We need a frameless torque motor: a bare stator and rotor, with no housing, shaft or bearings. The customer builds small robot arms and fits the motor into its own joints, ahead of a reducer. The joint's cables run through the hollow shaft. It will take 5,000 motors a year.

What the joint gives us:
- A housing bore of 50 H7, into which the stator is bonded. The bore ends in a shoulder bored 48 mm, on which the stator stands.
- A hollow shaft of 30 h6, to which the rotor is bonded. Its bearings hold it within 0.03 mm of the housing's axis.
- 19 mm of axial room. The leads must leave within it. Their length differs from joint to joint, so the customer solders its own.
- A three-phase drive on 48 V. It gives 5.3 A continuously and 18 A for one second (crest values), and up to 5% more when the motor is hot.
- A drive that needs three digital commutation signals, 120 electrical degrees apart, from a 5 V supply. It also reads a 10 kohm NTC thermistor.
- A housing that sheds heat at 2 K/W.

What the motor must do:
- Give 0.30 N m continuously at 5,530 rpm, in both directions.
- Give 0.98 N m for one second, also with the rotor locked and the winding already at running temperature.
- Reach 6,630 rpm without load.
- Take no more than 210 W at rated load.
- Weigh no more than 110 g, stator and rotor together.
- Work in air from -20 to 40 °C, with class F insulation (155 °C).
- Keep the reducer's grease out of the winding.

The joint is not opened for motor repairs. A faulty motor is replaced whole, so faults must be found before it leaves us.

# The design

**What the joint leaves for a motor**

Housing and shaft leave a ring 10 mm deep, from 30 to 50 mm across. The rotor sits inside, on the shaft. Rated output is 0.30 N m × 579 rad/s = 174 W, so 210 W of input allows 36 W of losses. The hard cases are one second of peak torque with a hot, locked rotor, and top speed on 48 V.

**1. Many poles, because the ring is thin**

I choose 20 poles and 18 teeth. Magnets 1.2 mm thick across a 0.35 mm gap give about 1.33 T × 1.2 / (1.2 + 0.37) = 1.0 T. Half of a 4.7 mm magnet's flux then returns through the 1.7 mm rotor ring at 2.35 × 1.0 / 1.7 = 1.4 T. Ten poles of twice the width would ask 2.8 T of that ring, which steel cannot carry.

With 18 teeth, each tooth has its own coil and the winding factor is 0.945. A distributed winding has overlapping heads, and they would take length from the core.

**2. A core of 8.4 mm**

Each phase has six coils of 20 turns in series, 120 turns. With 1.0 T as the crest in the gap, torque at 5.3 A is 1.5 × 2 × 120 × 0.945 × 1.0 T × 8.4 mm × 18.3 mm × 5.3 A = 0.28 N m. The magnets are longer than the core, which I estimate adds 15%: 0.32 N m cold.

The height adds up as 2.9 mm of lower winding head, 8.4 of core, 3.5 of upper head, 1.0 of board and 0.6 of solder: 16.4 mm. That leaves 2.6 mm for clearance and leads.

**3. Single teeth, wound before the ring is closed**

A one-piece ring would have to be wound through slot mouths of 1.0 mm. A needle for 0.565 mm wire, with two walls of 0.2 mm, fills that mouth. I therefore make 18 separate teeth, wind them in the open and weld them into a ring.

- The sheets are M270-35A, 0.35 mm thick, 24 to a tooth. The field reaches 6,630 / 60 × 10 = 1,105 Hz, and 0.5 mm sheets would double the eddy loss.
- The tooth is 2.7 mm wide and carries about 4.7 × 1.0 / 2.7 = 1.7 T.
- Half-sheared pegs hold the sheets together. The lowest sheet is pierced, so the next tooth does not lock onto it.
- A flat tongue and groove aligns each seam, and a laser weld holds it. The ring does not depend on the resin.

**4. Insulation that holds itself until the wire arrives**

PPS-GF40 caps press into slots in the end sheets. Liners of PEN, a polyester film, 0.125 mm thick, cover the sides of each tooth and hook over both caps. The coil then traps them. The liners' legs stand 0.7 mm beyond the core, and the inner ones lap the caps' flanges, so no sheared edge faces the wire.

**5. Three coils from one wire**

Three neighbouring teeth share one wire, with the middle coil reversed. That leaves 12 ends to solder instead of 36. The copper is 0.53 mm, in layers of 7, 5, 5 and 3 turns. A phase measures about 0.29 ohm, so 5.5 A costs 1.5 × 5.5² × 0.29 × 1.31 (hot) = 17 W.

**6. A ring board for joints, sensors and leads**

Joining 12 ends by hand over the heads would take height and invite mistakes. An FR4 board lies on 18 posts of the upper caps, makes the star and series links, and offers bare pads for the customer's leads.

Three Hall latches hang under it at 4, 124 and 244 degrees. With ten pole pairs, 120 degrees of rotor is 120 electrical degrees. The magnets run up 0.6 mm past the board's underside, so the latches lie close to the magnets' ends, where the stray field has the upright part that a flat latch reads. Each latch lies over a slot between two coils of one phase, where the winding's field nearly cancels.

A bought glass-bead thermistor sits between coils of phases A and B.

**7. Resin for heat and grease**

Varnish would leave air between coil and tooth. Filled epoxy, poured under vacuum, runs through all the slots, carries heat to the core and covers the winding. The lower resin ring is 47.8 mm across at its widest, so it enters the 48 mm shoulder. About 0.8 mm of bare steel a side stands on that shoulder.

**8. Keeping a 0.35 mm gap**

The backs of the teeth are stamped 0.3 mm large and ground to 50 g6 after potting, on a mandrel in the stator's bore. That removes weld beads and makes the band true to the bore. At worst, offsets add up as follows:
- bearings 0.03 mm
- stator fit 0.025 mm
- band to bore 0.015 mm
- shaft fit 0.017 mm
- rotor ring 0.015 mm

The total is 0.10 mm, which leaves 0.25 mm for magnet and glue tolerances.

**9. Glued magnets without a sleeve**

At top speed a 0.65 g magnet pulls with 0.65 g × 17.4 mm × (694 rad/s)² = 5.4 N on 72 mm² of glue, or 0.08 MPa. A sleeve would only widen the magnetic gap. The ring is 420 stainless, which is magnetic and resists rust.

**Making 5,000 a year**

- Sheets: 2.16 million a year justify a progressive die that stacks whole teeth.
- Caps: injection moulded.
- Liners: laser cut, then formed hot.
- Coils: wound under program control, ends dipped to strip and tin them.
- Board: etched, routed and reflowed.
- Rotor ring: turned from tube.
- Resin: poured in a two-part mould that parts at the top of the core. Its outer walls have 0.6 degrees of draft.
- Bought: magnets, Hall latches, capacitors, thermistor and solder.

**Assembly**

1. Press two caps on each tooth and hook on two liners.
2. Wind three teeth from one wire and close them into a 60 degree arc. Make six.
3. Close the arcs on a mandrel and weld 18 seams.
4. Solder the thermistor to the board, lower the board over the 12 ends, and clip and solder them.
5. Test resistance, phase order, insulation and the thermistor. Nothing can be mended later.
6. Pot, cure, test at high voltage, then grind the band.
7. Glue the magnets to the ring, north and south in turn.
8. Lower the rotor in on a guide and spin it to check the voltage and the three Hall signals. Measure the thermistor again.

The customer bonds both parts in and solders its leads. There is no service beyond replacement.

**Check against the brief**

- **0.30 N m at 5,530 rpm:** to be tested in both directions. Hot, I expect 0.056 N m/A. With 0.01 N m of iron drag it needs 5.54 A, against 5.56 A available.
- **0.98 N m peak:** to be tested. I estimate 18.9 A hot, which is all the drive has. Both torques have under 1% of current in hand. If either falls short, the core must be longer, and the drive must then weaken the field more at top speed.
- **6,630 rpm:** missed when cold. At an estimated 5.1 V rms per 1,000 rpm, the crest is 47.8 V at 20 °C and about 50 V at -20 °C. A warm rotor should reach it. Fewer turns would cure this, but would need more current than the drive gives. The drive must therefore weaken the field at top speed, and the current this takes is to be tested at -20 °C. Question to the customer: can the drive do so, or may a cold motor stop at about 6,630 × 48 / 50 = 6,360 rpm?
- **210 W:** to be tested. 174 + 17 + an estimated 6 W in the iron = 197 W.
- **Housing and shaft fits:** met, with 49.975 to 49.991 mm outside and a 30 H7 bore.
- **19 mm of room:** met by the motor alone, at 16.4 mm. The leads must leave within the other 2.6 mm, so their size is to be agreed with the customer.
- **110 g:** to be weighed. I budget 90 g, and the pieces add up to about 98 g.
- **Class F:** to be tested. The housing reaches 40 + 23 × 2 = 86 °C and the winding an estimated 100 °C. One second at 18.9 A is 86 A/mm² and adds about 50 K. That makes 150 °C, 20 K more than ordinary PET film is rated for, so the liners are PEN, a polyester film of class F.
- **Thermistor:** fitted, but it does not touch phase C. The drive must trip at 105 °C and time the peak current itself; we have yet to ask whether it can. A hot peak takes the coils to about 150 °C, so this trip could cut the peak short: its delay, and the pause before the next peak, must be settled in a locked test from 105 °C, with phase C measured too. The trip lies only 5 K above the estimated running temperature, so a run at rated load in 40 °C air must show that it does not stop the motor.
- **Commutation signals:** met for spacing, and the latches run on the drive's 5 V. The winding's field shifts the edges by an estimated 1.5 electrical degrees at rated torque and 5 at peak.
- **-20 °C:** the resin and its bonds are to be tested.
- **Grease:** met as drawn for the potted winding, with 2.9 - 2.57 = 0.33 mm of resin under the lowest turns and the board over the top. The solder joints and pads on top stay bare. The customer must cover them, and hasn't yet said that it will.
- **Faults found before delivery:** met by the tests before and after potting and the final spin.

The model below still has a trip without a delay and no field weakening. The trip, both torque tests and the customer's answers on cold top speed, the drive's trip, leads and grease hold up its release.

design.py (build123d, millimetres) builds the pieces and their assembly, and ends with product, the parts list, where each made piece names the folder of its shop programs. Its other words: bodies: what moves as one, the first standing still; joins: how the copies of a body hold; joints: a tree, each at 0 in the pose drawn; flexible: thin and springy; cables: drawn only; order: each copy with the way it comes from, and how far; show: about six seconds of the product at work; hosted: borne by the machine named in part_of; part_of: the larger machine; in_place: wound, tied or threaded where it sits; yearly: how many are made in a year; spec: the ratings, loads, sizes and flows of such a product; drives: what moves each axis; tolerances: datums, sizes and fits that matter, by piece.

FILE: design.py
"""Frameless torque motor 50 x 8, 48 V: a welded ring of 18 wound teeth, potted under a ring board, and a 20-pole rotor."""

import math
from functools import cache

from build123d import *


# Core: 18 single teeth of interlocked sheets, laser welded into a ring. x runs out along a tooth, y across it
STATOR_D = 50  # bonded into a housing bore 50 H7
BAND_D, BAND_LIMITS = 49.98, [-0.005, 0.011]  # 50 g6: the potted stator is ground on a mandrel in its bore
GRIND_STOCK = 0.3  # a side, which cleans up the welds
LEAD_IN, LEAD_IN_A = 0.3, 30  # ground on both ends of the band
TEETH = 18
TOOTH_PITCH = 360 / TEETH
FIRST_TOOTH = -4
SHEET = 0.35
SHEETS = 24
STACK = SHEETS * SHEET
STATOR_BORE = 36.6
TOOTH_W = 2.7
TIP_X, YOKE_X, SLOT_R = 18.8, 23.15, 23.45  # back of the tooth tip, face of the yoke, floor of the slot
SLOT_MOUTH = 1.0
TONGUE_R, TONGUE_W, TONGUE_H = 24.25, 0.8, 0.2  # tongue and groove in the seam, flat enough to close along the radius
DIE_R = 0.2  # corners of the stamping
LOCK_X, LOCK_D, LOCK_H, LOCK_GRIP = (19.5, 24.0), 0.9, 0.2, 0.015  # half-sheared pegs, which the die presses into the sheet below
KEY_X, KEY_L, KEY_W, KEY_GRIP = 21.75, 2.2, 1.0, 0.03  # slot in both end sheets, for the key of a cap

# Insulation
FILM = 0.125
SLOT_CORNER = 2 * FILM
LINER_TIP_Y, LINER_YOKE_Y = 2.75, 3.3  # where the liner's two legs end
LINER_PROUD, REBATE_H = 0.7, 0.8  # the legs stand beyond the stack, and lap the caps' flanges in rebates
CAP_H, CAP_R, LAND_W = 0.5, 0.2, 1.8  # the saddle; the liner's cuffs fold over its corners, flush with the land between them
CUFF_Z, CUFF_FLAT = CAP_H - FILM - CAP_R, 0.2  # where a cuff's bend begins, and the flat behind the bend
FLANGE_W, FLANGE_H = 4.2, 1.4
POST_T, POST_W, POST_H = 0.65, 0.9, 2.1  # a post keeps the coil's head off the yoke

# Winding: 20 turns a tooth of 0.53 solderable enamelled wire (IEC 60317-51 grade 1, class H), three teeth from one wire
WIRE, WIRE_STOCK = 0.565, 0.55  # over the enamel (0.555 to 0.576), and the nearest stock size
WIRE_PITCH, LAYER_PITCH = 0.58, 0.5  # from turn to turn, and from a layer to the next in its grooves
LAYERS = [(0, 6), (5.5, 1.5), (2, 6), (4.5, 2.5)]  # first and last row of each, counted from the bore
CROSSINGS = [0] * 6 + [1, 1.8, 1, 1, 1, 2] + [2.8] * 4 + [3.8] * 3  # wires under each step from turn to turn, on the upper head
GROUP = 3
GROUPS = TEETH // GROUP
GROUP_PITCH = GROUP * TOOTH_PITCH
COIL_X = TIP_X + FILM + WIRE_PITCH / 2  # middle of the first turn
COIL_Y = TOOTH_W / 2 + FILM + WIRE_PITCH / 2
COIL_Z = CAP_H + WIRE_PITCH / 2
COIL_R, BEND_STEP = CAP_R + FILM + WIRE_PITCH / 2, 0.35  # bends of the first layer, and how they widen from layer to layer
LINK_Z = COIL_Z + CROSSINGS[-1] * WIRE_PITCH  # the start and the second link from coil to coil lie beside the last layer
LOW_LINK_Z, LINK_R = LINK_Z - WIRE_PITCH, 0.6  # the first link passes under the second; radius of their bends
START_LEAD = (20.6, 1.9)  # where the group's start passes the board, over its first tooth; the end rises straight from its slot
LEAD_HOLE, LEAD_PROUD = 0.9, 0.3  # the ends are stripped and tinned by dipping, threaded long, and clipped

# Potting
POT_D = 47.7  # at its two ends; the mould passes over the board with 0.1 a side
POT_LOW, POT_HIGH = 2.9, 3.5
POT_DRAFT = 0.6
POT_EDGE = 0.3  # radius of the lower edges
COVE, COVE_R = 0.4, 0.6  # where the upper ring meets the core; a housing's shoulder is bored 48.8 for this end, 48 for the plain one
POT_ROOM = 0.03  # round the winding
POT_SKIN = 0.5  # under the last layer, where the resin is 0.35 deep at the crests of the turns and 0.6 between them
CORE_Z = POT_LOW
BOARD_Z = CORE_Z + STACK + POT_HIGH

# Ring board: it lies on the posts of the 18 board caps, centred by its bore on the stator's mandrel
BOARD_D, BOARD_BORE, BOARD_T = 47.5, 36.9, 1.0
TOP_Z = BOARD_Z + BOARD_T
NOTCH_ANGLES, NOTCH_R, NOTCH_DEPTH = (20, 200), 0.5, 0.4  # two notches in the rim, which pins clock while it is soldered
BAY_A, BAY_W, BAY_X = 259, 3.6, 19.0  # bay in the inner edge
TAB_ANGLES, BITE_D, BITE_PITCH, BITE_DEPTH = (66, 156, 246, 336), 0.5, 2, 0.15  # three half holes at each break-off tab

# Solder joints: (middle radius, width, corner radius, from angle, to angle), the angles counted from the tooth below
SOLDER_H = 0.6
START_JOINT = (21, 1.9, 0.9, -3, 17)
END_JOINT = (21, 1.9, 0.9, -0.5, 15.5)
PHASE_JOINT = (21.6, 3.0, 0.9, -9.5, 12)
SHORT_PHASE_JOINT = (21.6, 3.0, 0.9, -1.5, 16)
START_ANGLES = [FIRST_TOOTH + g * GROUP_PITCH for g in range(GROUPS)]
END_ANGLES = [a + (GROUP - 1) * TOOTH_PITCH for a in START_ANGLES]
END_JOINTS = [PHASE_JOINT, END_JOINT, END_JOINT, END_JOINT, SHORT_PHASE_JOINT, PHASE_JOINT]  # phase A, three links, phases B and C
END_LEAD = (COIL_X + LAYERS[-1][1] * WIRE_PITCH, COIL_Y + (len(LAYERS) - 1) * LAYER_PITCH)

# Sensors under the board
# Each Hall latch lies close to the magnets' ends, at a point of commutation over a slot whose two coils are of one phase and cancel:
# it reads 75 mT a radian (electrical) from the rotor and 6 mT from 18 A, so its edges move 1.5 degrees at rated torque and 5 at peak
HALL_A = 8  # from a group's first tooth
HALL_ANGLES = [START_ANGLES[g] + HALL_A for g in (4, 2, 0)]  # sensors 1, 2, 3
HALL_R, HALL_BODY, HALL_ROOM = 19.35, (1.1, 1.4, 0.5), (1.3, 2.0, 0.55)  # X2SON, as soldered
CHIP_R, CHIP_A, CHIP_ROOM = 21.9, 2, (0.8, 1.3, 0.7)  # each sensor's capacitor
GROUP_SLOTS = [a + TOOTH_PITCH / 2 for a in END_ANGLES]
NTC_A, NTC_R = GROUP_SLOTS[3], 22.85  # between the heads of two coils, of phases A and B, and clear of the phase joints
BEAD_D, BEAD_L, BEAD_DROP = 1.2, 2.6, 0.6  # glass bead, and its top under the board
NTC_WIRE, NTC_SPAN, NTC_FOOT = 0.2, 0.6, 1.6

# Rotor
ROTOR_BORE = 30  # H7, on a shaft 30 h6
ROTOR_D = 33.4
ROTOR_L = BOARD_Z + 0.6  # the magnets reach up past the Hall sensors
ROTOR_CHAMFER, ROTOR_EDGE = 0.3, 0.1  # lead-in for the shaft; the outer edges are broken, so that no burr lifts a magnet
POLES = 20
MAGNET_T, MAGNET_W, MAGNET_EDGE = 1.2, 4.7, 0.25
BOND = 0.05  # glue line


def polar(r, angle):
    return r * math.cos(math.radians(angle)), r * math.sin(math.radians(angle))


def turned(point, angle):
    return tuple(Vector(point).rotate(Axis.Z, angle))


def on_circle(r, y):
    return math.sqrt(r * r - y * y), y


def tooth_corners(back=BAND_D / 2):
    """The stamping's corners (x, y, radius), anticlockwise. The back and the face of the tooth are arcs about the motor's axis."""
    half = TOOTH_PITCH / 2
    mouth = turned(on_circle(STATOR_BORE / 2, -SLOT_MOUTH / 2), half)[:2]
    tip = (TIP_X, mouth[1] + (TIP_X - mouth[0]) * math.tan(math.radians(half)))
    flank = [(*polar(SLOT_R, half), 0), (YOKE_X, math.sqrt(SLOT_R**2 - YOKE_X**2), 0), (YOKE_X, TOOTH_W / 2, SLOT_CORNER),
             (TIP_X, TOOTH_W / 2, SLOT_CORNER), (*tip, DIE_R), (*mouth, 0)]
    vee = [(TONGUE_R + TONGUE_W / 2, 0, 0), (TONGUE_R, TONGUE_H, DIE_R), (TONGUE_R - TONGUE_W / 2, 0, 0)]
    seam = lambda a: [(*polar(back, a), 0), *[(*turned((x, y), a)[:2], r) for x, y, r in vee]]
    return seam(half) + flank + [(x, -y, r) for x, y, r in flank[::-1]] + seam(-half)[::-1]


@cache
def tooth_section():
    corners = tooth_corners()
    n = len(corners) // 2
    with BuildSketch() as section:
        with BuildLine():
            Polyline([c[:2] for c in corners[:n]])
            ThreePointArc(corners[n - 1][:2], (STATOR_BORE / 2, 0), corners[n][:2])
            Polyline([c[:2] for c in corners[n:]])
            ThreePointArc(corners[-1][:2], (BAND_D / 2, 0), corners[0][:2])
        make_face()
        for x, y, r in corners:
            if r:
                fillet(section.vertices().sort_by_distance((x, y, 0))[0], r)
    return section.sketch


def tooth_sheet(end=0):
    """A sheet of a tooth. The lower (end = -1) and the upper (end = 1) have a slot for the cap and the band's lead-in;
    the lower is pierced for the pegs, which parts one tooth from the next in the die."""
    with BuildPart() as sheet:
        extrude(tooth_section(), SHEET, dir=(0, 0, 1))
        with Locations([(x, 0, SHEET) for x in LOCK_X]):
            Hole(LOCK_D / 2, SHEET if end < 0 else LOCK_H)
        if end >= 0:
            with Locations([(x, 0, 0) for x in LOCK_X]):
                Cylinder((LOCK_D + LOCK_GRIP) / 2, LOCK_H, align=(Align.CENTER, Align.CENTER, Align.MAX))
        if end:
            with BuildSketch():
                with Locations((KEY_X, 0)):
                    SlotOverall(KEY_L, KEY_W)
            extrude(amount=SHEET, mode=Mode.SUBTRACT)
            with BuildSketch(Plane.XZ):
                face, shoulder = lead_in(end)
                Polygon(face, shoulder, (STATOR_D, shoulder[1]), (STATOR_D, face[1]), align=None)
            revolve(axis=Axis.Z, mode=Mode.SUBTRACT)
    return sheet.part


def lead_in(end):
    """The chamfer of an end sheet as (r, z), from its outer face to the band."""
    face = SHEET if end > 0 else 0
    return (BAND_D / 2 - LEAD_IN * math.tan(math.radians(LEAD_IN_A)), face), (BAND_D / 2, face - end * LEAD_IN)


def make_lamination():
    return tooth_sheet()


def make_lower_lamination():
    return tooth_sheet(-1)


def make_upper_lamination():
    return tooth_sheet(1)


def make_slot_liner():
    """A channel of film that lines one side of a tooth. Its cuffs hook over both caps; z = 0 is the middle of the stack."""
    middle, back = (TIP_X + YOKE_X) / 2, YOKE_X - TIP_X - 2 * SLOT_CORNER
    with BuildPart() as liner:
        with BuildSketch():
            for wall, mode in ((0, Mode.ADD), (FILM, Mode.SUBTRACT)):
                with Locations((middle, TOOTH_W / 2 + wall)):
                    RectangleRounded(YOKE_X - TIP_X - 2 * wall, TOOTH_W, SLOT_CORNER - wall, align=(Align.CENTER, Align.MIN), mode=mode)
            with Locations((TIP_X, LINER_TIP_Y), (YOKE_X, LINER_YOKE_Y)):
                Rectangle(YOKE_X - TIP_X, TOOTH_W, align=(Align.CENTER, Align.MIN), mode=Mode.SUBTRACT)
        extrude(amount=STACK / 2 + CUFF_Z, both=True)
        with BuildSketch():
            for x, end in ((TIP_X + FILM / 2, LINER_TIP_Y), (YOKE_X - FILM / 2, LINER_YOKE_Y)):
                with Locations((x, end)):
                    Rectangle(FILM, end - TOOTH_W / 2 - SLOT_CORNER, align=(Align.CENTER, Align.MAX))
        extrude(amount=STACK / 2 + LINER_PROUD, both=True)
        with BuildSketch(Plane.YZ.offset(middle)):
            for wall, mode in ((FILM, Mode.ADD), (0, Mode.SUBTRACT)):
                RectangleRounded(TOOTH_W + 2 * wall, STACK + 2 * (CAP_H - FILM + wall), CAP_R + wall, mode=mode)
            with Locations((TOOTH_W / 2 - CAP_R - CUFF_FLAT, 0)):
                Rectangle(TOOTH_W, 2 * STACK, align=(Align.MAX, Align.CENTER), mode=Mode.SUBTRACT)
        extrude(amount=back / 2, both=True)
    return liner.part


def cap_flange(face):
    """The flange of a cap in plan, from the bore to x = face."""
    with BuildSketch() as plan:
        with Locations((face, 0)):
            Rectangle(TOOTH_W, FLANGE_W, align=(Align.MAX, Align.CENTER))
        Circle(STATOR_BORE / 2, mode=Mode.SUBTRACT)
    return plan.sketch


def cap_post():
    with BuildSketch() as plan:
        with Locations((YOKE_X - FILM, 0)):
            Rectangle(POST_T, POST_W, align=(Align.MIN, Align.CENTER))
    return plan.sketch


def cap_rebates():
    """The room on both sides of a cap's saddle, in which the liners' legs lap its flange."""
    with BuildPart() as rebates:
        with Locations([(TIP_X, side * (TOOTH_W + FLANGE_W) / 2, 0) for side in (1, -1)]):
            Box(TOOTH_W, FLANGE_W, REBATE_H, align=(Align.MIN, Align.CENTER, Align.MIN))
    return rebates.part


def tooth_cap(post):
    """A saddle that the wire bends over, keyed into the end sheet, with a flange at the bore and a post at the yoke."""
    with BuildPart() as cap:
        with BuildSketch(Plane.YZ.offset(TIP_X)) as saddle:
            Rectangle(TOOTH_W, CAP_H - FILM, align=(Align.CENTER, Align.MIN))
            fillet(saddle.vertices().group_by(Axis.Y)[-1], CAP_R)
            Rectangle(LAND_W, CAP_H, align=(Align.CENTER, Align.MIN))
        extrude(amount=YOKE_X - TIP_X)
        extrude(cap_flange(TIP_X + FILM), FLANGE_H, dir=(0, 0, 1))
        extrude(cap_post(), post, dir=(0, 0, 1))
        add(cap_rebates(), mode=Mode.SUBTRACT)
        with BuildSketch():
            with Locations((KEY_X, 0)):
                SlotOverall(KEY_L + KEY_GRIP, KEY_W + KEY_GRIP)
        extrude(amount=-SHEET)
    return cap.part


def make_end_cap():
    return tooth_cap(POST_H)


def make_board_cap():
    """The cap of the upper end: the board lies on its post."""
    return tooth_cap(POT_HIGH)


def coil_corners(hand, entering=LINK_Z, leaving=LINK_Z):
    """One coil as corners (x, y, z, radius), z = 0 under the stack: four layers, each in the grooves of the one below.
    The wire steps to the next turn on the upper head. hand = 1 goes down on the +y side."""
    turns = [(first + math.copysign(k, last - first), layer) for layer, (first, last) in enumerate(LAYERS) for k in range(round(abs(last - first)) + 1)]
    heads = [STACK + COIL_Z + wires * WIRE_PITCH for wires in CROSSINGS]
    corners = []
    for k, (row, layer) in enumerate(turns):
        x, y, r = COIL_X + row * WIRE_PITCH, hand * (COIL_Y + layer * LAYER_PITCH), COIL_R + layer * BEND_STEP
        bottom = (-COIL_Z - layer * LAYER_PITCH, r)
        corners += [(x, y, *((heads[k - 1], r) if k else (STACK + entering, LINK_R))), (x, y, *bottom), (x, -y, *bottom),
                    (x, -y, *((heads[k], r) if k < len(heads) else (STACK + leaving, LINK_R)))]
    return corners


def wire_corners():
    """A group from end to end: down through the board, three coils with the middle one reversed, and up again."""
    top, link = TOP_Z + LEAD_PROUD - CORE_Z, STACK + LINK_Z
    first, second, third = coil_corners(-1, leaving=LOW_LINK_Z), coil_corners(1, entering=LOW_LINK_Z), coil_corners(-1)
    elbow = (COIL_X, turned(first[-1][:3], -TOOTH_PITCH)[1], STACK + LOW_LINK_Z, LINK_R)  # the first link runs in to the flange, and along it
    *wound, end = [(*turned(c[:3], tooth * TOOTH_PITCH), c[3]) for tooth, coil in enumerate([first, [elbow, *second], third]) for c in coil]
    return [(*START_LEAD, top, 0), (*START_LEAD, link, LINK_R), *wound, (*end[:2], top, 0)]


def bent_path(corners):
    """Straights and square bends through corners (x, y, z, radius)."""
    points = [Vector(c[:3]) for c in corners]
    edges, start = [], points[0]
    for before, corner, after, (*_, r) in zip(points, points[1:], points[2:], corners[1:]):
        back, on = (before - corner).normalized() * r, (after - corner).normalized() * r
        edges += [Edge.make_line(start, corner + back), Edge.make_tangent_arc(corner + back, -back, corner + on)]
        start = corner + on
    return Wire(edges + [Edge.make_line(start, points[-1])])


def make_coil_group():
    corners = wire_corners()
    with BuildPart() as group:
        with BuildSketch(Plane(origin=corners[0][:3])):
            Circle(WIRE / 2)
        sweep(path=bent_path(corners))
    return group.part


@cache
def board_outline():
    with BuildSketch() as outline:
        Circle(BOARD_D / 2)
        Circle(BOARD_BORE / 2, mode=Mode.SUBTRACT)
        with Locations([polar(BOARD_D / 2 + NOTCH_R - NOTCH_DEPTH, a) for a in NOTCH_ANGLES]):
            Circle(NOTCH_R, mode=Mode.SUBTRACT)
        with Locations([polar(BOARD_D / 2 + BITE_D / 2 - BITE_DEPTH, a + k * BITE_PITCH) for a in TAB_ANGLES for k in (-1, 0, 1)]):
            Circle(BITE_D / 2, mode=Mode.SUBTRACT)
        with Locations(Rot(0, 0, BAY_A) * Pos(BAY_X - BAY_W / 2, 0)):
            RectangleRounded(BAY_W, BAY_W, NOTCH_R, mode=Mode.SUBTRACT)
    return outline.sketch


def make_ring_board():
    with BuildPart() as board:
        extrude(board_outline(), BOARD_T, dir=(0, 0, 1))
        with Locations([turned((*lead, BOARD_T), a) for lead, angles in ((START_LEAD, START_ANGLES), (END_LEAD, END_ANGLES)) for a in angles]):
            Hole(LEAD_HOLE / 2)
    return board.part


def joint_outline(r, width, corner, start, end):
    with BuildSketch() as pad:
        Circle(r + width / 2)
        Circle(r - width / 2, mode=Mode.SUBTRACT)
        Polygon((0, 0), polar(STATOR_D, start), polar(STATOR_D, end), align=None, mode=Mode.INTERSECT)
        fillet(pad.vertices(), corner)
    return pad.sketch


def make_solder_joint(sizes, lead=END_LEAD):
    """A pillow of solder over a wire end, which also fills the plated hole; z = 0 is the top of the board."""
    outline = joint_outline(*sizes)
    with BuildPart() as joint:
        extrude(outline, SOLDER_H, dir=(0, 0, 1))
        fillet(joint.edges().group_by(Axis.Z)[-1], SOLDER_H - 0.05)
        with Locations(lead):
            Cylinder(LEAD_HOLE / 2, BOARD_T, align=(Align.CENTER, Align.CENTER, Align.MAX))
        with Locations((*lead, LEAD_PROUD)):
            Cylinder(WIRE / 2, BOARD_T + LEAD_PROUD, align=(Align.CENTER, Align.CENTER, Align.MAX), mode=Mode.SUBTRACT)
    return joint.part


def make_thermistor():
    """A glass bead on two legs, whose feet lie on pads; z = 0 is the underside of the board."""
    with BuildPart() as ntc:
        with Locations((0, 0, -BEAD_DROP)):
            Cylinder(BEAD_D / 2, BEAD_L, align=(Align.CENTER, Align.CENTER, Align.MAX))
        fillet(ntc.edges().filter_by(GeomType.CIRCLE), BEAD_D / 3)
        for side in (-1, 1):
            x, z = side * NTC_SPAN / 2, -NTC_WIRE / 2
            leg = [(x, 0, -BEAD_DROP - BEAD_L / 2, 0), (x, 0, z, NTC_WIRE), (x, NTC_FOOT, z, 0)]
            with BuildSketch(Plane(origin=leg[0][:3])):
                Circle(NTC_WIRE / 2)
            sweep(path=bent_path(leg))
    return ntc.part


@cache
def wound_stator():
    """The room that core, caps, coils, links and sensors take in the resin; z = 0 is the motor's lower end."""
    # The resin also soaks in between the turns and under the sensors
    skin, standing = WIRE_PITCH / 2 + POT_ROOM, (Align.MIN, Align.CENTER, Align.MIN)
    with BuildPart() as tooth:
        near, far = (COIL_X + row * WIRE_PITCH + side * skin for row, side in zip(LAYERS[-1][::-1], (-1, 1)))
        for start, end, layer in ((COIL_X - skin, YOKE_X - FILM, 2), (near, far, 3)):
            low, high = max(-COIL_Z - layer * LAYER_PITCH - skin, POT_SKIN - POT_LOW), STACK + POT_HIGH + skin
            with BuildSketch(Plane.YZ.offset(start)):
                with Locations((0, (low + high) / 2)):
                    RectangleRounded(2 * (COIL_Y + layer * LAYER_PITCH + skin), high - low, COIL_R + layer * BEND_STEP + skin)
            extrude(amount=end - start)
        with Locations((near, 0, 0)):  # the last layers of two neighbours all but meet in the slot
            Box(far - near, 2 * (END_LEAD[1] + WIRE_PITCH), STACK + COIL_Z + LAYER_PITCH, align=standing)
        for x, half in ((TIP_X, LINER_TIP_Y), (YOKE_X - DIE_R, LINER_YOKE_Y)):
            with Locations((x, 0, -LINER_PROUD)):
                Box(DIE_R, 2 * half, STACK + 2 * LINER_PROUD, align=standing)
        with Locations((TIP_X - DIE_R, 0, 0)):
            Box(YOKE_X - TIP_X, 2 * LINER_TIP_Y, STACK, align=standing)
        with Locations((TIP_X, 0, -CAP_H)):
            Box(YOKE_X - TIP_X, TOOTH_W + 2 * SLOT_CORNER, STACK + 2 * CAP_H, align=standing)
        for plan, low, high in ((cap_flange(TIP_X + DIE_R), FLANGE_H, FLANGE_H), (cap_post(), POST_H, POT_HIGH)):
            extrude(Pos(0, 0, -low) * plan, low + STACK + high, dir=(0, 0, 1))
        extrude(tooth_section(), STACK, dir=(0, 0, 1))
    corners = wire_corners()
    with BuildPart() as ways:
        with BuildSketch(Plane.XY.offset(STACK)):
            for a, b in zip(corners, corners[1:]):
                if a[3] == b[3] == LINK_R:
                    SlotCenterPoint(((a[0] + b[0]) / 2, (a[1] + b[1]) / 2), b[:2], 2 * skin + POT_ROOM)
            with Locations(corners[-1][:2]):
                Circle(skin + POT_ROOM)
        extrude(amount=POT_HIGH)
    hanging = (Align.CENTER, Align.CENTER, Align.MAX)
    with BuildPart() as room:
        with Locations((0, 0, CORE_Z)):
            with PolarLocations(0, TEETH, FIRST_TOOTH):
                add(tooth.part)
            with PolarLocations(0, GROUPS, FIRST_TOOTH):
                add(ways.part)
        for r, turn, size in ((HALL_R, 0, HALL_ROOM), (CHIP_R, CHIP_A, CHIP_ROOM)):
            with Locations([Rot(0, 0, a + turn) * Pos(r, 0, BOARD_Z) for a in HALL_ANGLES]):
                Box(*size, align=hanging)
        with Locations(Rot(0, 0, NTC_A) * Pos(NTC_R, 0, BOARD_Z)):
            Cylinder(BEAD_D / 2, BEAD_DROP + BEAD_L, align=hanging)
            Box(NTC_SPAN + 2 * NTC_WIRE, NTC_FOOT + NTC_WIRE / 2, 2 * NTC_WIRE, align=(Align.CENTER, Align.MIN, Align.MAX))
    return room.part


@cache
def potting_envelope():
    """The inside of the potting mould: a ring at each end of the core, drafted away from it, round a straight mandrel."""
    outer, inner, parting = POT_D / 2, STATOR_BORE / 2, CORE_Z + STACK
    low, high = (outer + height * math.tan(math.radians(POT_DRAFT)) for height in (POT_LOW, POT_HIGH))
    with BuildPart() as ring:
        with BuildSketch(Plane.XZ) as section:
            with BuildLine():
                cove = RadiusArc((high + COVE, parting), (high, parting + COVE), COVE_R)
                Polyline(cove @ 1, (outer, BOARD_Z), (inner, BOARD_Z), (inner, 0), (outer, 0), (low, CORE_Z), (low, parting), cove @ 0)
            make_face()
            fillet(section.vertices().group_by(Axis.Y)[0], POT_EDGE)
        revolve(axis=Axis.Z)
    return ring.part


def make_potting():
    envelope, stator = potting_envelope(), wound_stator()
    with BuildPart() as resin:
        add(envelope)
        add(stator, mode=Mode.SUBTRACT)
    return resin.part


def make_rotor_ring():
    with BuildPart() as ring:
        with BuildSketch():
            Circle(ROTOR_D / 2)
            Circle(ROTOR_BORE / 2, mode=Mode.SUBTRACT)
        extrude(amount=ROTOR_L)
        chamfer(ring.edges().filter_by(GeomType.CIRCLE).group_by(SortBy.RADIUS)[0], ROTOR_CHAMFER)
        chamfer(ring.edges().filter_by(GeomType.CIRCLE).group_by(SortBy.RADIUS)[-1], ROTOR_EDGE)
    return ring.part


def make_magnet():
    """An arc segment with parallel sides, magnetised through its thickness."""
    seat = ROTOR_D / 2 + BOND
    with BuildPart() as magnet:
        with BuildSketch() as section:
            Circle(seat + MAGNET_T)
            Circle(seat, mode=Mode.SUBTRACT)
            Rectangle(STATOR_D, MAGNET_W, align=(Align.MIN, Align.CENTER), mode=Mode.INTERSECT)
            fillet(section.vertices(), MAGNET_EDGE)
        extrude(amount=ROTOR_L)
        chamfer(magnet.edges().filter_by(Plane.XY), MAGNET_EDGE / 2.5)
    return magnet.part


if __name__ == "__main__":
    lamination, lower, upper = make_lamination(), make_lower_lamination(), make_upper_lamination()
    liner, end_cap, board_cap, coils, magnet = make_slot_liner(), make_end_cap(), make_board_cap(), make_coil_group(), make_magnet()
    start_joint, end_joint, phase_joint = make_solder_joint(START_JOINT, START_LEAD), make_solder_joint(END_JOINT), make_solder_joint(PHASE_JOINT)
    teeth = [Rot(0, 0, FIRST_TOOTH + k * TOOTH_PITCH) * Pos(0, 0, CORE_Z) for k in range(TEETH)]
    on_board = lambda angle: Rot(0, 0, angle) * Pos(0, 0, TOP_Z)
    ends = lambda sizes: [on_board(a) for a, kind in zip(END_ANGLES, END_JOINTS) if kind == sizes]
    assembly = Compound(children=[
        Location() * make_potting(),  # Stator potting-1
        *[t * lower for t in teeth],  # Lower lamination
        *[t * Pos(0, 0, k * SHEET) * lamination for t in teeth for k in range(1, SHEETS - 1)],  # Stator lamination
        *[t * Pos(0, 0, STACK - SHEET) * upper for t in teeth],  # Upper lamination
        *[t * Pos(0, 0, STACK / 2) * Rot(flip, 0, 0) * liner for t in teeth for flip in (0, 180)],  # Slot liner
        *[t * Rot(180, 0, 0) * end_cap for t in teeth],  # End cap
        *[t * Pos(0, 0, STACK) * board_cap for t in teeth],  # Board cap
        *[t * coils for t in teeth[::GROUP]],  # Coil group
        Pos(0, 0, BOARD_Z) * make_ring_board(),  # Ring board-1
        Rot(0, 0, NTC_A) * Pos(NTC_R, 0, BOARD_Z) * make_thermistor(),  # Thermistor-1
        *[on_board(a) * start_joint for a in START_ANGLES],  # Start solder joint
        *[place * end_joint for place in ends(END_JOINT)],  # End solder joint
        *[place * phase_joint for place in ends(PHASE_JOINT)],  # Phase solder joint
        ends(SHORT_PHASE_JOINT)[0] * make_solder_joint(SHORT_PHASE_JOINT),  # Short phase solder joint-1
        Location() * make_rotor_ring(),  # Rotor ring-1
        *[Rot(0, 0, k * 360 / POLES) * magnet for k in range(0, POLES, 2)],  # North magnet
        *[Rot(0, 0, k * 360 / POLES) * magnet for k in range(1, POLES, 2)],  # South magnet
    ])


def copies(piece, count):
    return [f"{piece}-{k + 1}" for k in range(count)]


def sheets(tooth):
    inner = SHEETS - 2
    return [f"Lower lamination-{tooth + 1}", *copies("Stator lamination", TEETH * inner)[tooth * inner:(tooth + 1) * inner], f"Upper lamination-{tooth + 1}"]


def liners(tooth):
    return [f"Slot liner-{2 * tooth + 1}", f"Slot liner-{2 * tooth + 2}"]


def caps(tooth):
    return [f"End cap-{tooth + 1}", f"Board cap-{tooth + 1}"]


def put(names, way=(0, 0, 1), travel=20):
    return {"put": names, "from": list(way), "travel": travel}


def tooth_steps(tooth):
    """The die stacks the sheets, a stroke each, and gives out whole teeth. Press a cap on each end, and hook a liner on each side."""
    across = [turned((0, side, 0), FIRST_TOOTH + tooth * TOOTH_PITCH) for side in (1, -1)]
    first, *others = sheets(tooth)
    return {"group": f"tooth {tooth + 1}", "steps": [
        {"put": [first]}, *[put([sheet], travel=5) for sheet in others],
        *[put([cap], (0, 0, way), 5) for cap, way in zip(caps(tooth), (-1, 1))],
        *[put([liner], way, 8) for liner, way in zip(liners(tooth), across)]]}


def arc_steps(group):
    """Three teeth side by side, wound from one wire."""
    # The winder holds them apart, and closes them afterwards; both ends of the wire are then dipped
    teeth = range(group * GROUP, (group + 1) * GROUP)
    return [*map(tooth_steps, teeth), {"group": f"arc {group + 1}", "steps": [
        *[put([f"@tooth {k + 1}"], turned((0, 1, 0), FIRST_TOOTH + (k - 0.5) * TOOTH_PITCH), 10) for k in teeth],
        {"put": [COILS[group]], "in_place": "wound"}]}]


COILS = copies("Coil group", GROUPS)
MAGNETS = [f"{pole} magnet-{k + 1}" for k in range(POLES // 2) for pole in ("North", "South")]
SOLDER = copies("Start solder joint", GROUPS) + ["Phase solder joint-1", *copies("End solder joint", 3), "Short phase solder joint-1", "Phase solder joint-2"]
CORE = {"material": "electrical steel M270-35A", "finish": "bright steel"}
CAP = {"material": "PPS-GF40", "finish": "#161618 plastic"}
MAGNET = {"material": "neodymium magnet", "finish": "zinc steel", "grams": 0.65}
TIN = {"bought": "solder Sn96.5Ag3Cu0.5", "material": "tin", "finish": "tin"}
# 120 turns a phase in star, 45% of the slot copper: 0.059 N m/A cold and 0.056 hot, 5.1 V rms between lines at 1,000 rpm, 0.58 ohm between lines
# The magnets overhang the core, which adds 15% to the flux of the plane section
# Rated, hot: 174 W at the bore, 17 W lost in the copper and 6 W in the iron; in a housing of 2 K/W at 40 C the winding reaches 100 C,
# and a second at 18.9 A with the rotor locked takes it to 150 C, inside class F
RATED_RPM, TOP_RPM, RATED_NM, PEAK_NM = 5530, 6630, 0.3, 0.98

product = {
    "name": "Frameless torque motor 50 x 8, 48 V",
    "yearly": 5000,
    "pieces": {
        # Black filled potting compound, 1.5 W/m K, class F. It carries heat and seals the winding; the welds hold the ring, and the posts the board
        "Stator potting": {"folder": "stator_potting", "material": "cast epoxy", "finish": "#161618 plastic"},  # cured 2 h at 80 C, 2 h at 130 C
        "Lower lamination": {"folder": "lower_lamination", **CORE},
        "Stator lamination": {"folder": "stator_lamination", **CORE},
        "Upper lamination": {"folder": "upper_lamination", **CORE},
        "Slot liner": {"folder": "slot_liner", "material": "polyester film PEN", "finish": "#efe9d6 plastic"},  # class F; PET film ends at 130 C
        "End cap": {"folder": "end_cap", **CAP},
        "Board cap": {"folder": "board_cap", **CAP},
        "Coil group": {"folder": "coil_group", "material": "copper", "finish": "copper", "flexible": True},
        "Ring board": {"folder": "ring_board", "material": "FR4", "finish": "#3f9f6c plastic"},
        "Thermistor": {"bought": "NTC thermistor 10 kohm B3434, glass bead 1.2, polyimide-coated leads", "material": "glass", "finish": "#b5651d plastic", "grams": 0.01},
        "Start solder joint": {**TIN, "grams": 0.05},
        "End solder joint": {**TIN, "grams": 0.04},
        "Phase solder joint": {**TIN, "grams": 0.1},
        "Short phase solder joint": {**TIN, "grams": 0.08},
        "Rotor ring": {"folder": "rotor_ring", "material": "stainless steel 420", "finish": "steel"},
        "North magnet": {"bought": "neodymium arc magnet N45SH 4.7 x 1.2 x 15.4, bright plated, north outside", **MAGNET},
        "South magnet": {"bought": "neodymium arc magnet N45SH 4.7 x 1.2 x 15.4, bright plated, south outside", **MAGNET},
    },
    "bodies": {"stator": ["Stator potting-1"], "rotor": ["Rotor ring-1", *MAGNETS]},
    "joins": [
        *[[a, b, "press"] for k in range(TEETH) for a, b in zip(sheets(k), sheets(k)[1:])],  # interlocked in the die
        *[[sheets(k - 1 if k else TEETH - 1)[n], sheets(k)[n], "weld"] for k in range(TEETH) for n in (0, SHEETS // 2, -1)],  # a pulsed laser seam from end to end, 0.4 deep once ground
        *[[cap, sheets(k)[end], "press"] for k in range(TEETH) for cap, end in zip(caps(k), (0, -1))],
        *[[joint, other, "solder"] for joint, coil in zip(SOLDER, 2 * COILS) for other in (coil, "Ring board-1")],
        ["Thermistor-1", "Ring board-1", "solder"],
        *[["Stator potting-1", sheets(k)[-1], "overmould"] for k in range(TEETH)],  # potted under vacuum
        *[["Stator potting-1", coil, "overmould"] for coil in COILS],  # each is wound tight round its teeth, and traps their liners
        ["Stator potting-1", "Ring board-1", "overmould"],  # the resin cures against the board
        *[[magnet, "Rotor ring-1", "glue"] for magnet in MAGNETS],
    ],
    # The rotor runs on the shaft and bearings of the joint that the motor is built into
    "joints": [{"name": "rotor", "type": "hinge", "on": "stator", "moves": "rotor", "at": [0, 0, CORE_Z + STACK / 2], "axis": [0, 0, 1], "hosted": True}],
    "drives": [{"joint": "rotor", "by": ["Stator potting-1", "Rotor ring-1"], "rated": RATED_NM, "peak": PEAK_NM, "speed": RATED_RPM * 6}],
    "part_of": "robot joint",
    # The motor is sold without leads; the buyer solders them to the board's bare pads:
    #   phases A, B, C: J2, from a servo drive on 48 V, 5.3 A rated and 18 A for a second (crest values, up to 5% more when hot); the drive holds the fuse and the stop circuit
    #   5 V and ground: J1.1 and J1.2, from the drive, 15 mA for the three Hall latches
    #   Hall signals 1, 2, 3: J1.3 to J1.5, to the drive's commutation inputs
    #   thermistor: J1.6 and J1.7, or J6, to the drive's temperature input and its 10 kohm pull-up. The drive trips at 105 C, which keeps
    #     phase C, which the bead doesn't touch, under 155 C at standstill; it times the peak current itself (I2t)
    "cables": [],
    "tolerances": {"Rotor ring": {"general": "ISO 2768-mK", "datums": [[(ROTOR_BORE + ROTOR_D) / 4, 0, ROTOR_L], [ROTOR_BORE / 2, 0, ROTOR_L / 2]],
                                  "features": [{"at": [ROTOR_BORE / 2, 0, ROTOR_L / 2], "size": "H7", "ra": 0.8},
                                               {"at": [ROTOR_D / 2, 0, ROTOR_L / 2], "size": "h8", "position": 0.03, "ra": 1.6}]},
                   "Stator lamination": {"general": "ISO 2768-fH", "datums": [[KEY_X, 0, 0], [STATOR_BORE / 2, 0, SHEET / 2]],
                                         "features": [{"at": [BAND_D / 2, 0, SHEET / 2], "size": BAND_LIMITS, "position": 0.03, "ra": 0.8}]}},
    "order": [
        *[step for g in range(GROUPS) for step in arc_steps(g)],
        # Six jaws close the arcs on a mandrel, and the 18 seams are welded; the stator stays on the mandrel until its band is ground
        *[put([f"@arc {g + 1}"], turned((1, 0, 0), START_ANGLES[g] + TOOTH_PITCH), 15) for g in range(GROUPS)],
        {"group": "board", "steps": [{"put": ["Ring board-1"]}, put(["Thermistor-1"], (0, 0, -1), 8)]},
        put(["@board"], travel=10),
        put(SOLDER, travel=4),
        {"put": ["Stator potting-1"], "in_place": "poured"},
        {"group": "rotor", "steps": [{"put": ["Rotor ring-1"]}, *[put([m], turned((1, 0, 0), k * 360 / POLES), 5) for k, m in enumerate(MAGNETS)]]},
        put(["@rotor"]),
    ],
    "show": [{"move": {"rotor": 90}, "seconds": 1.5}, {"move": {"rotor": -45}, "seconds": 1.5}, {"move": {"rotor": 360}, "seconds": 3}],
    "spec": {"size": [STATOR_D, STATOR_D, TOP_Z + SOLDER_H], "grams": 90, "volts": 48, "watts": 210, "celsius": [-20, 40], "rpm": TOP_RPM,
             "loads": [{"joint": "rotor", "newton_metres": PEAK_NM}]},
}
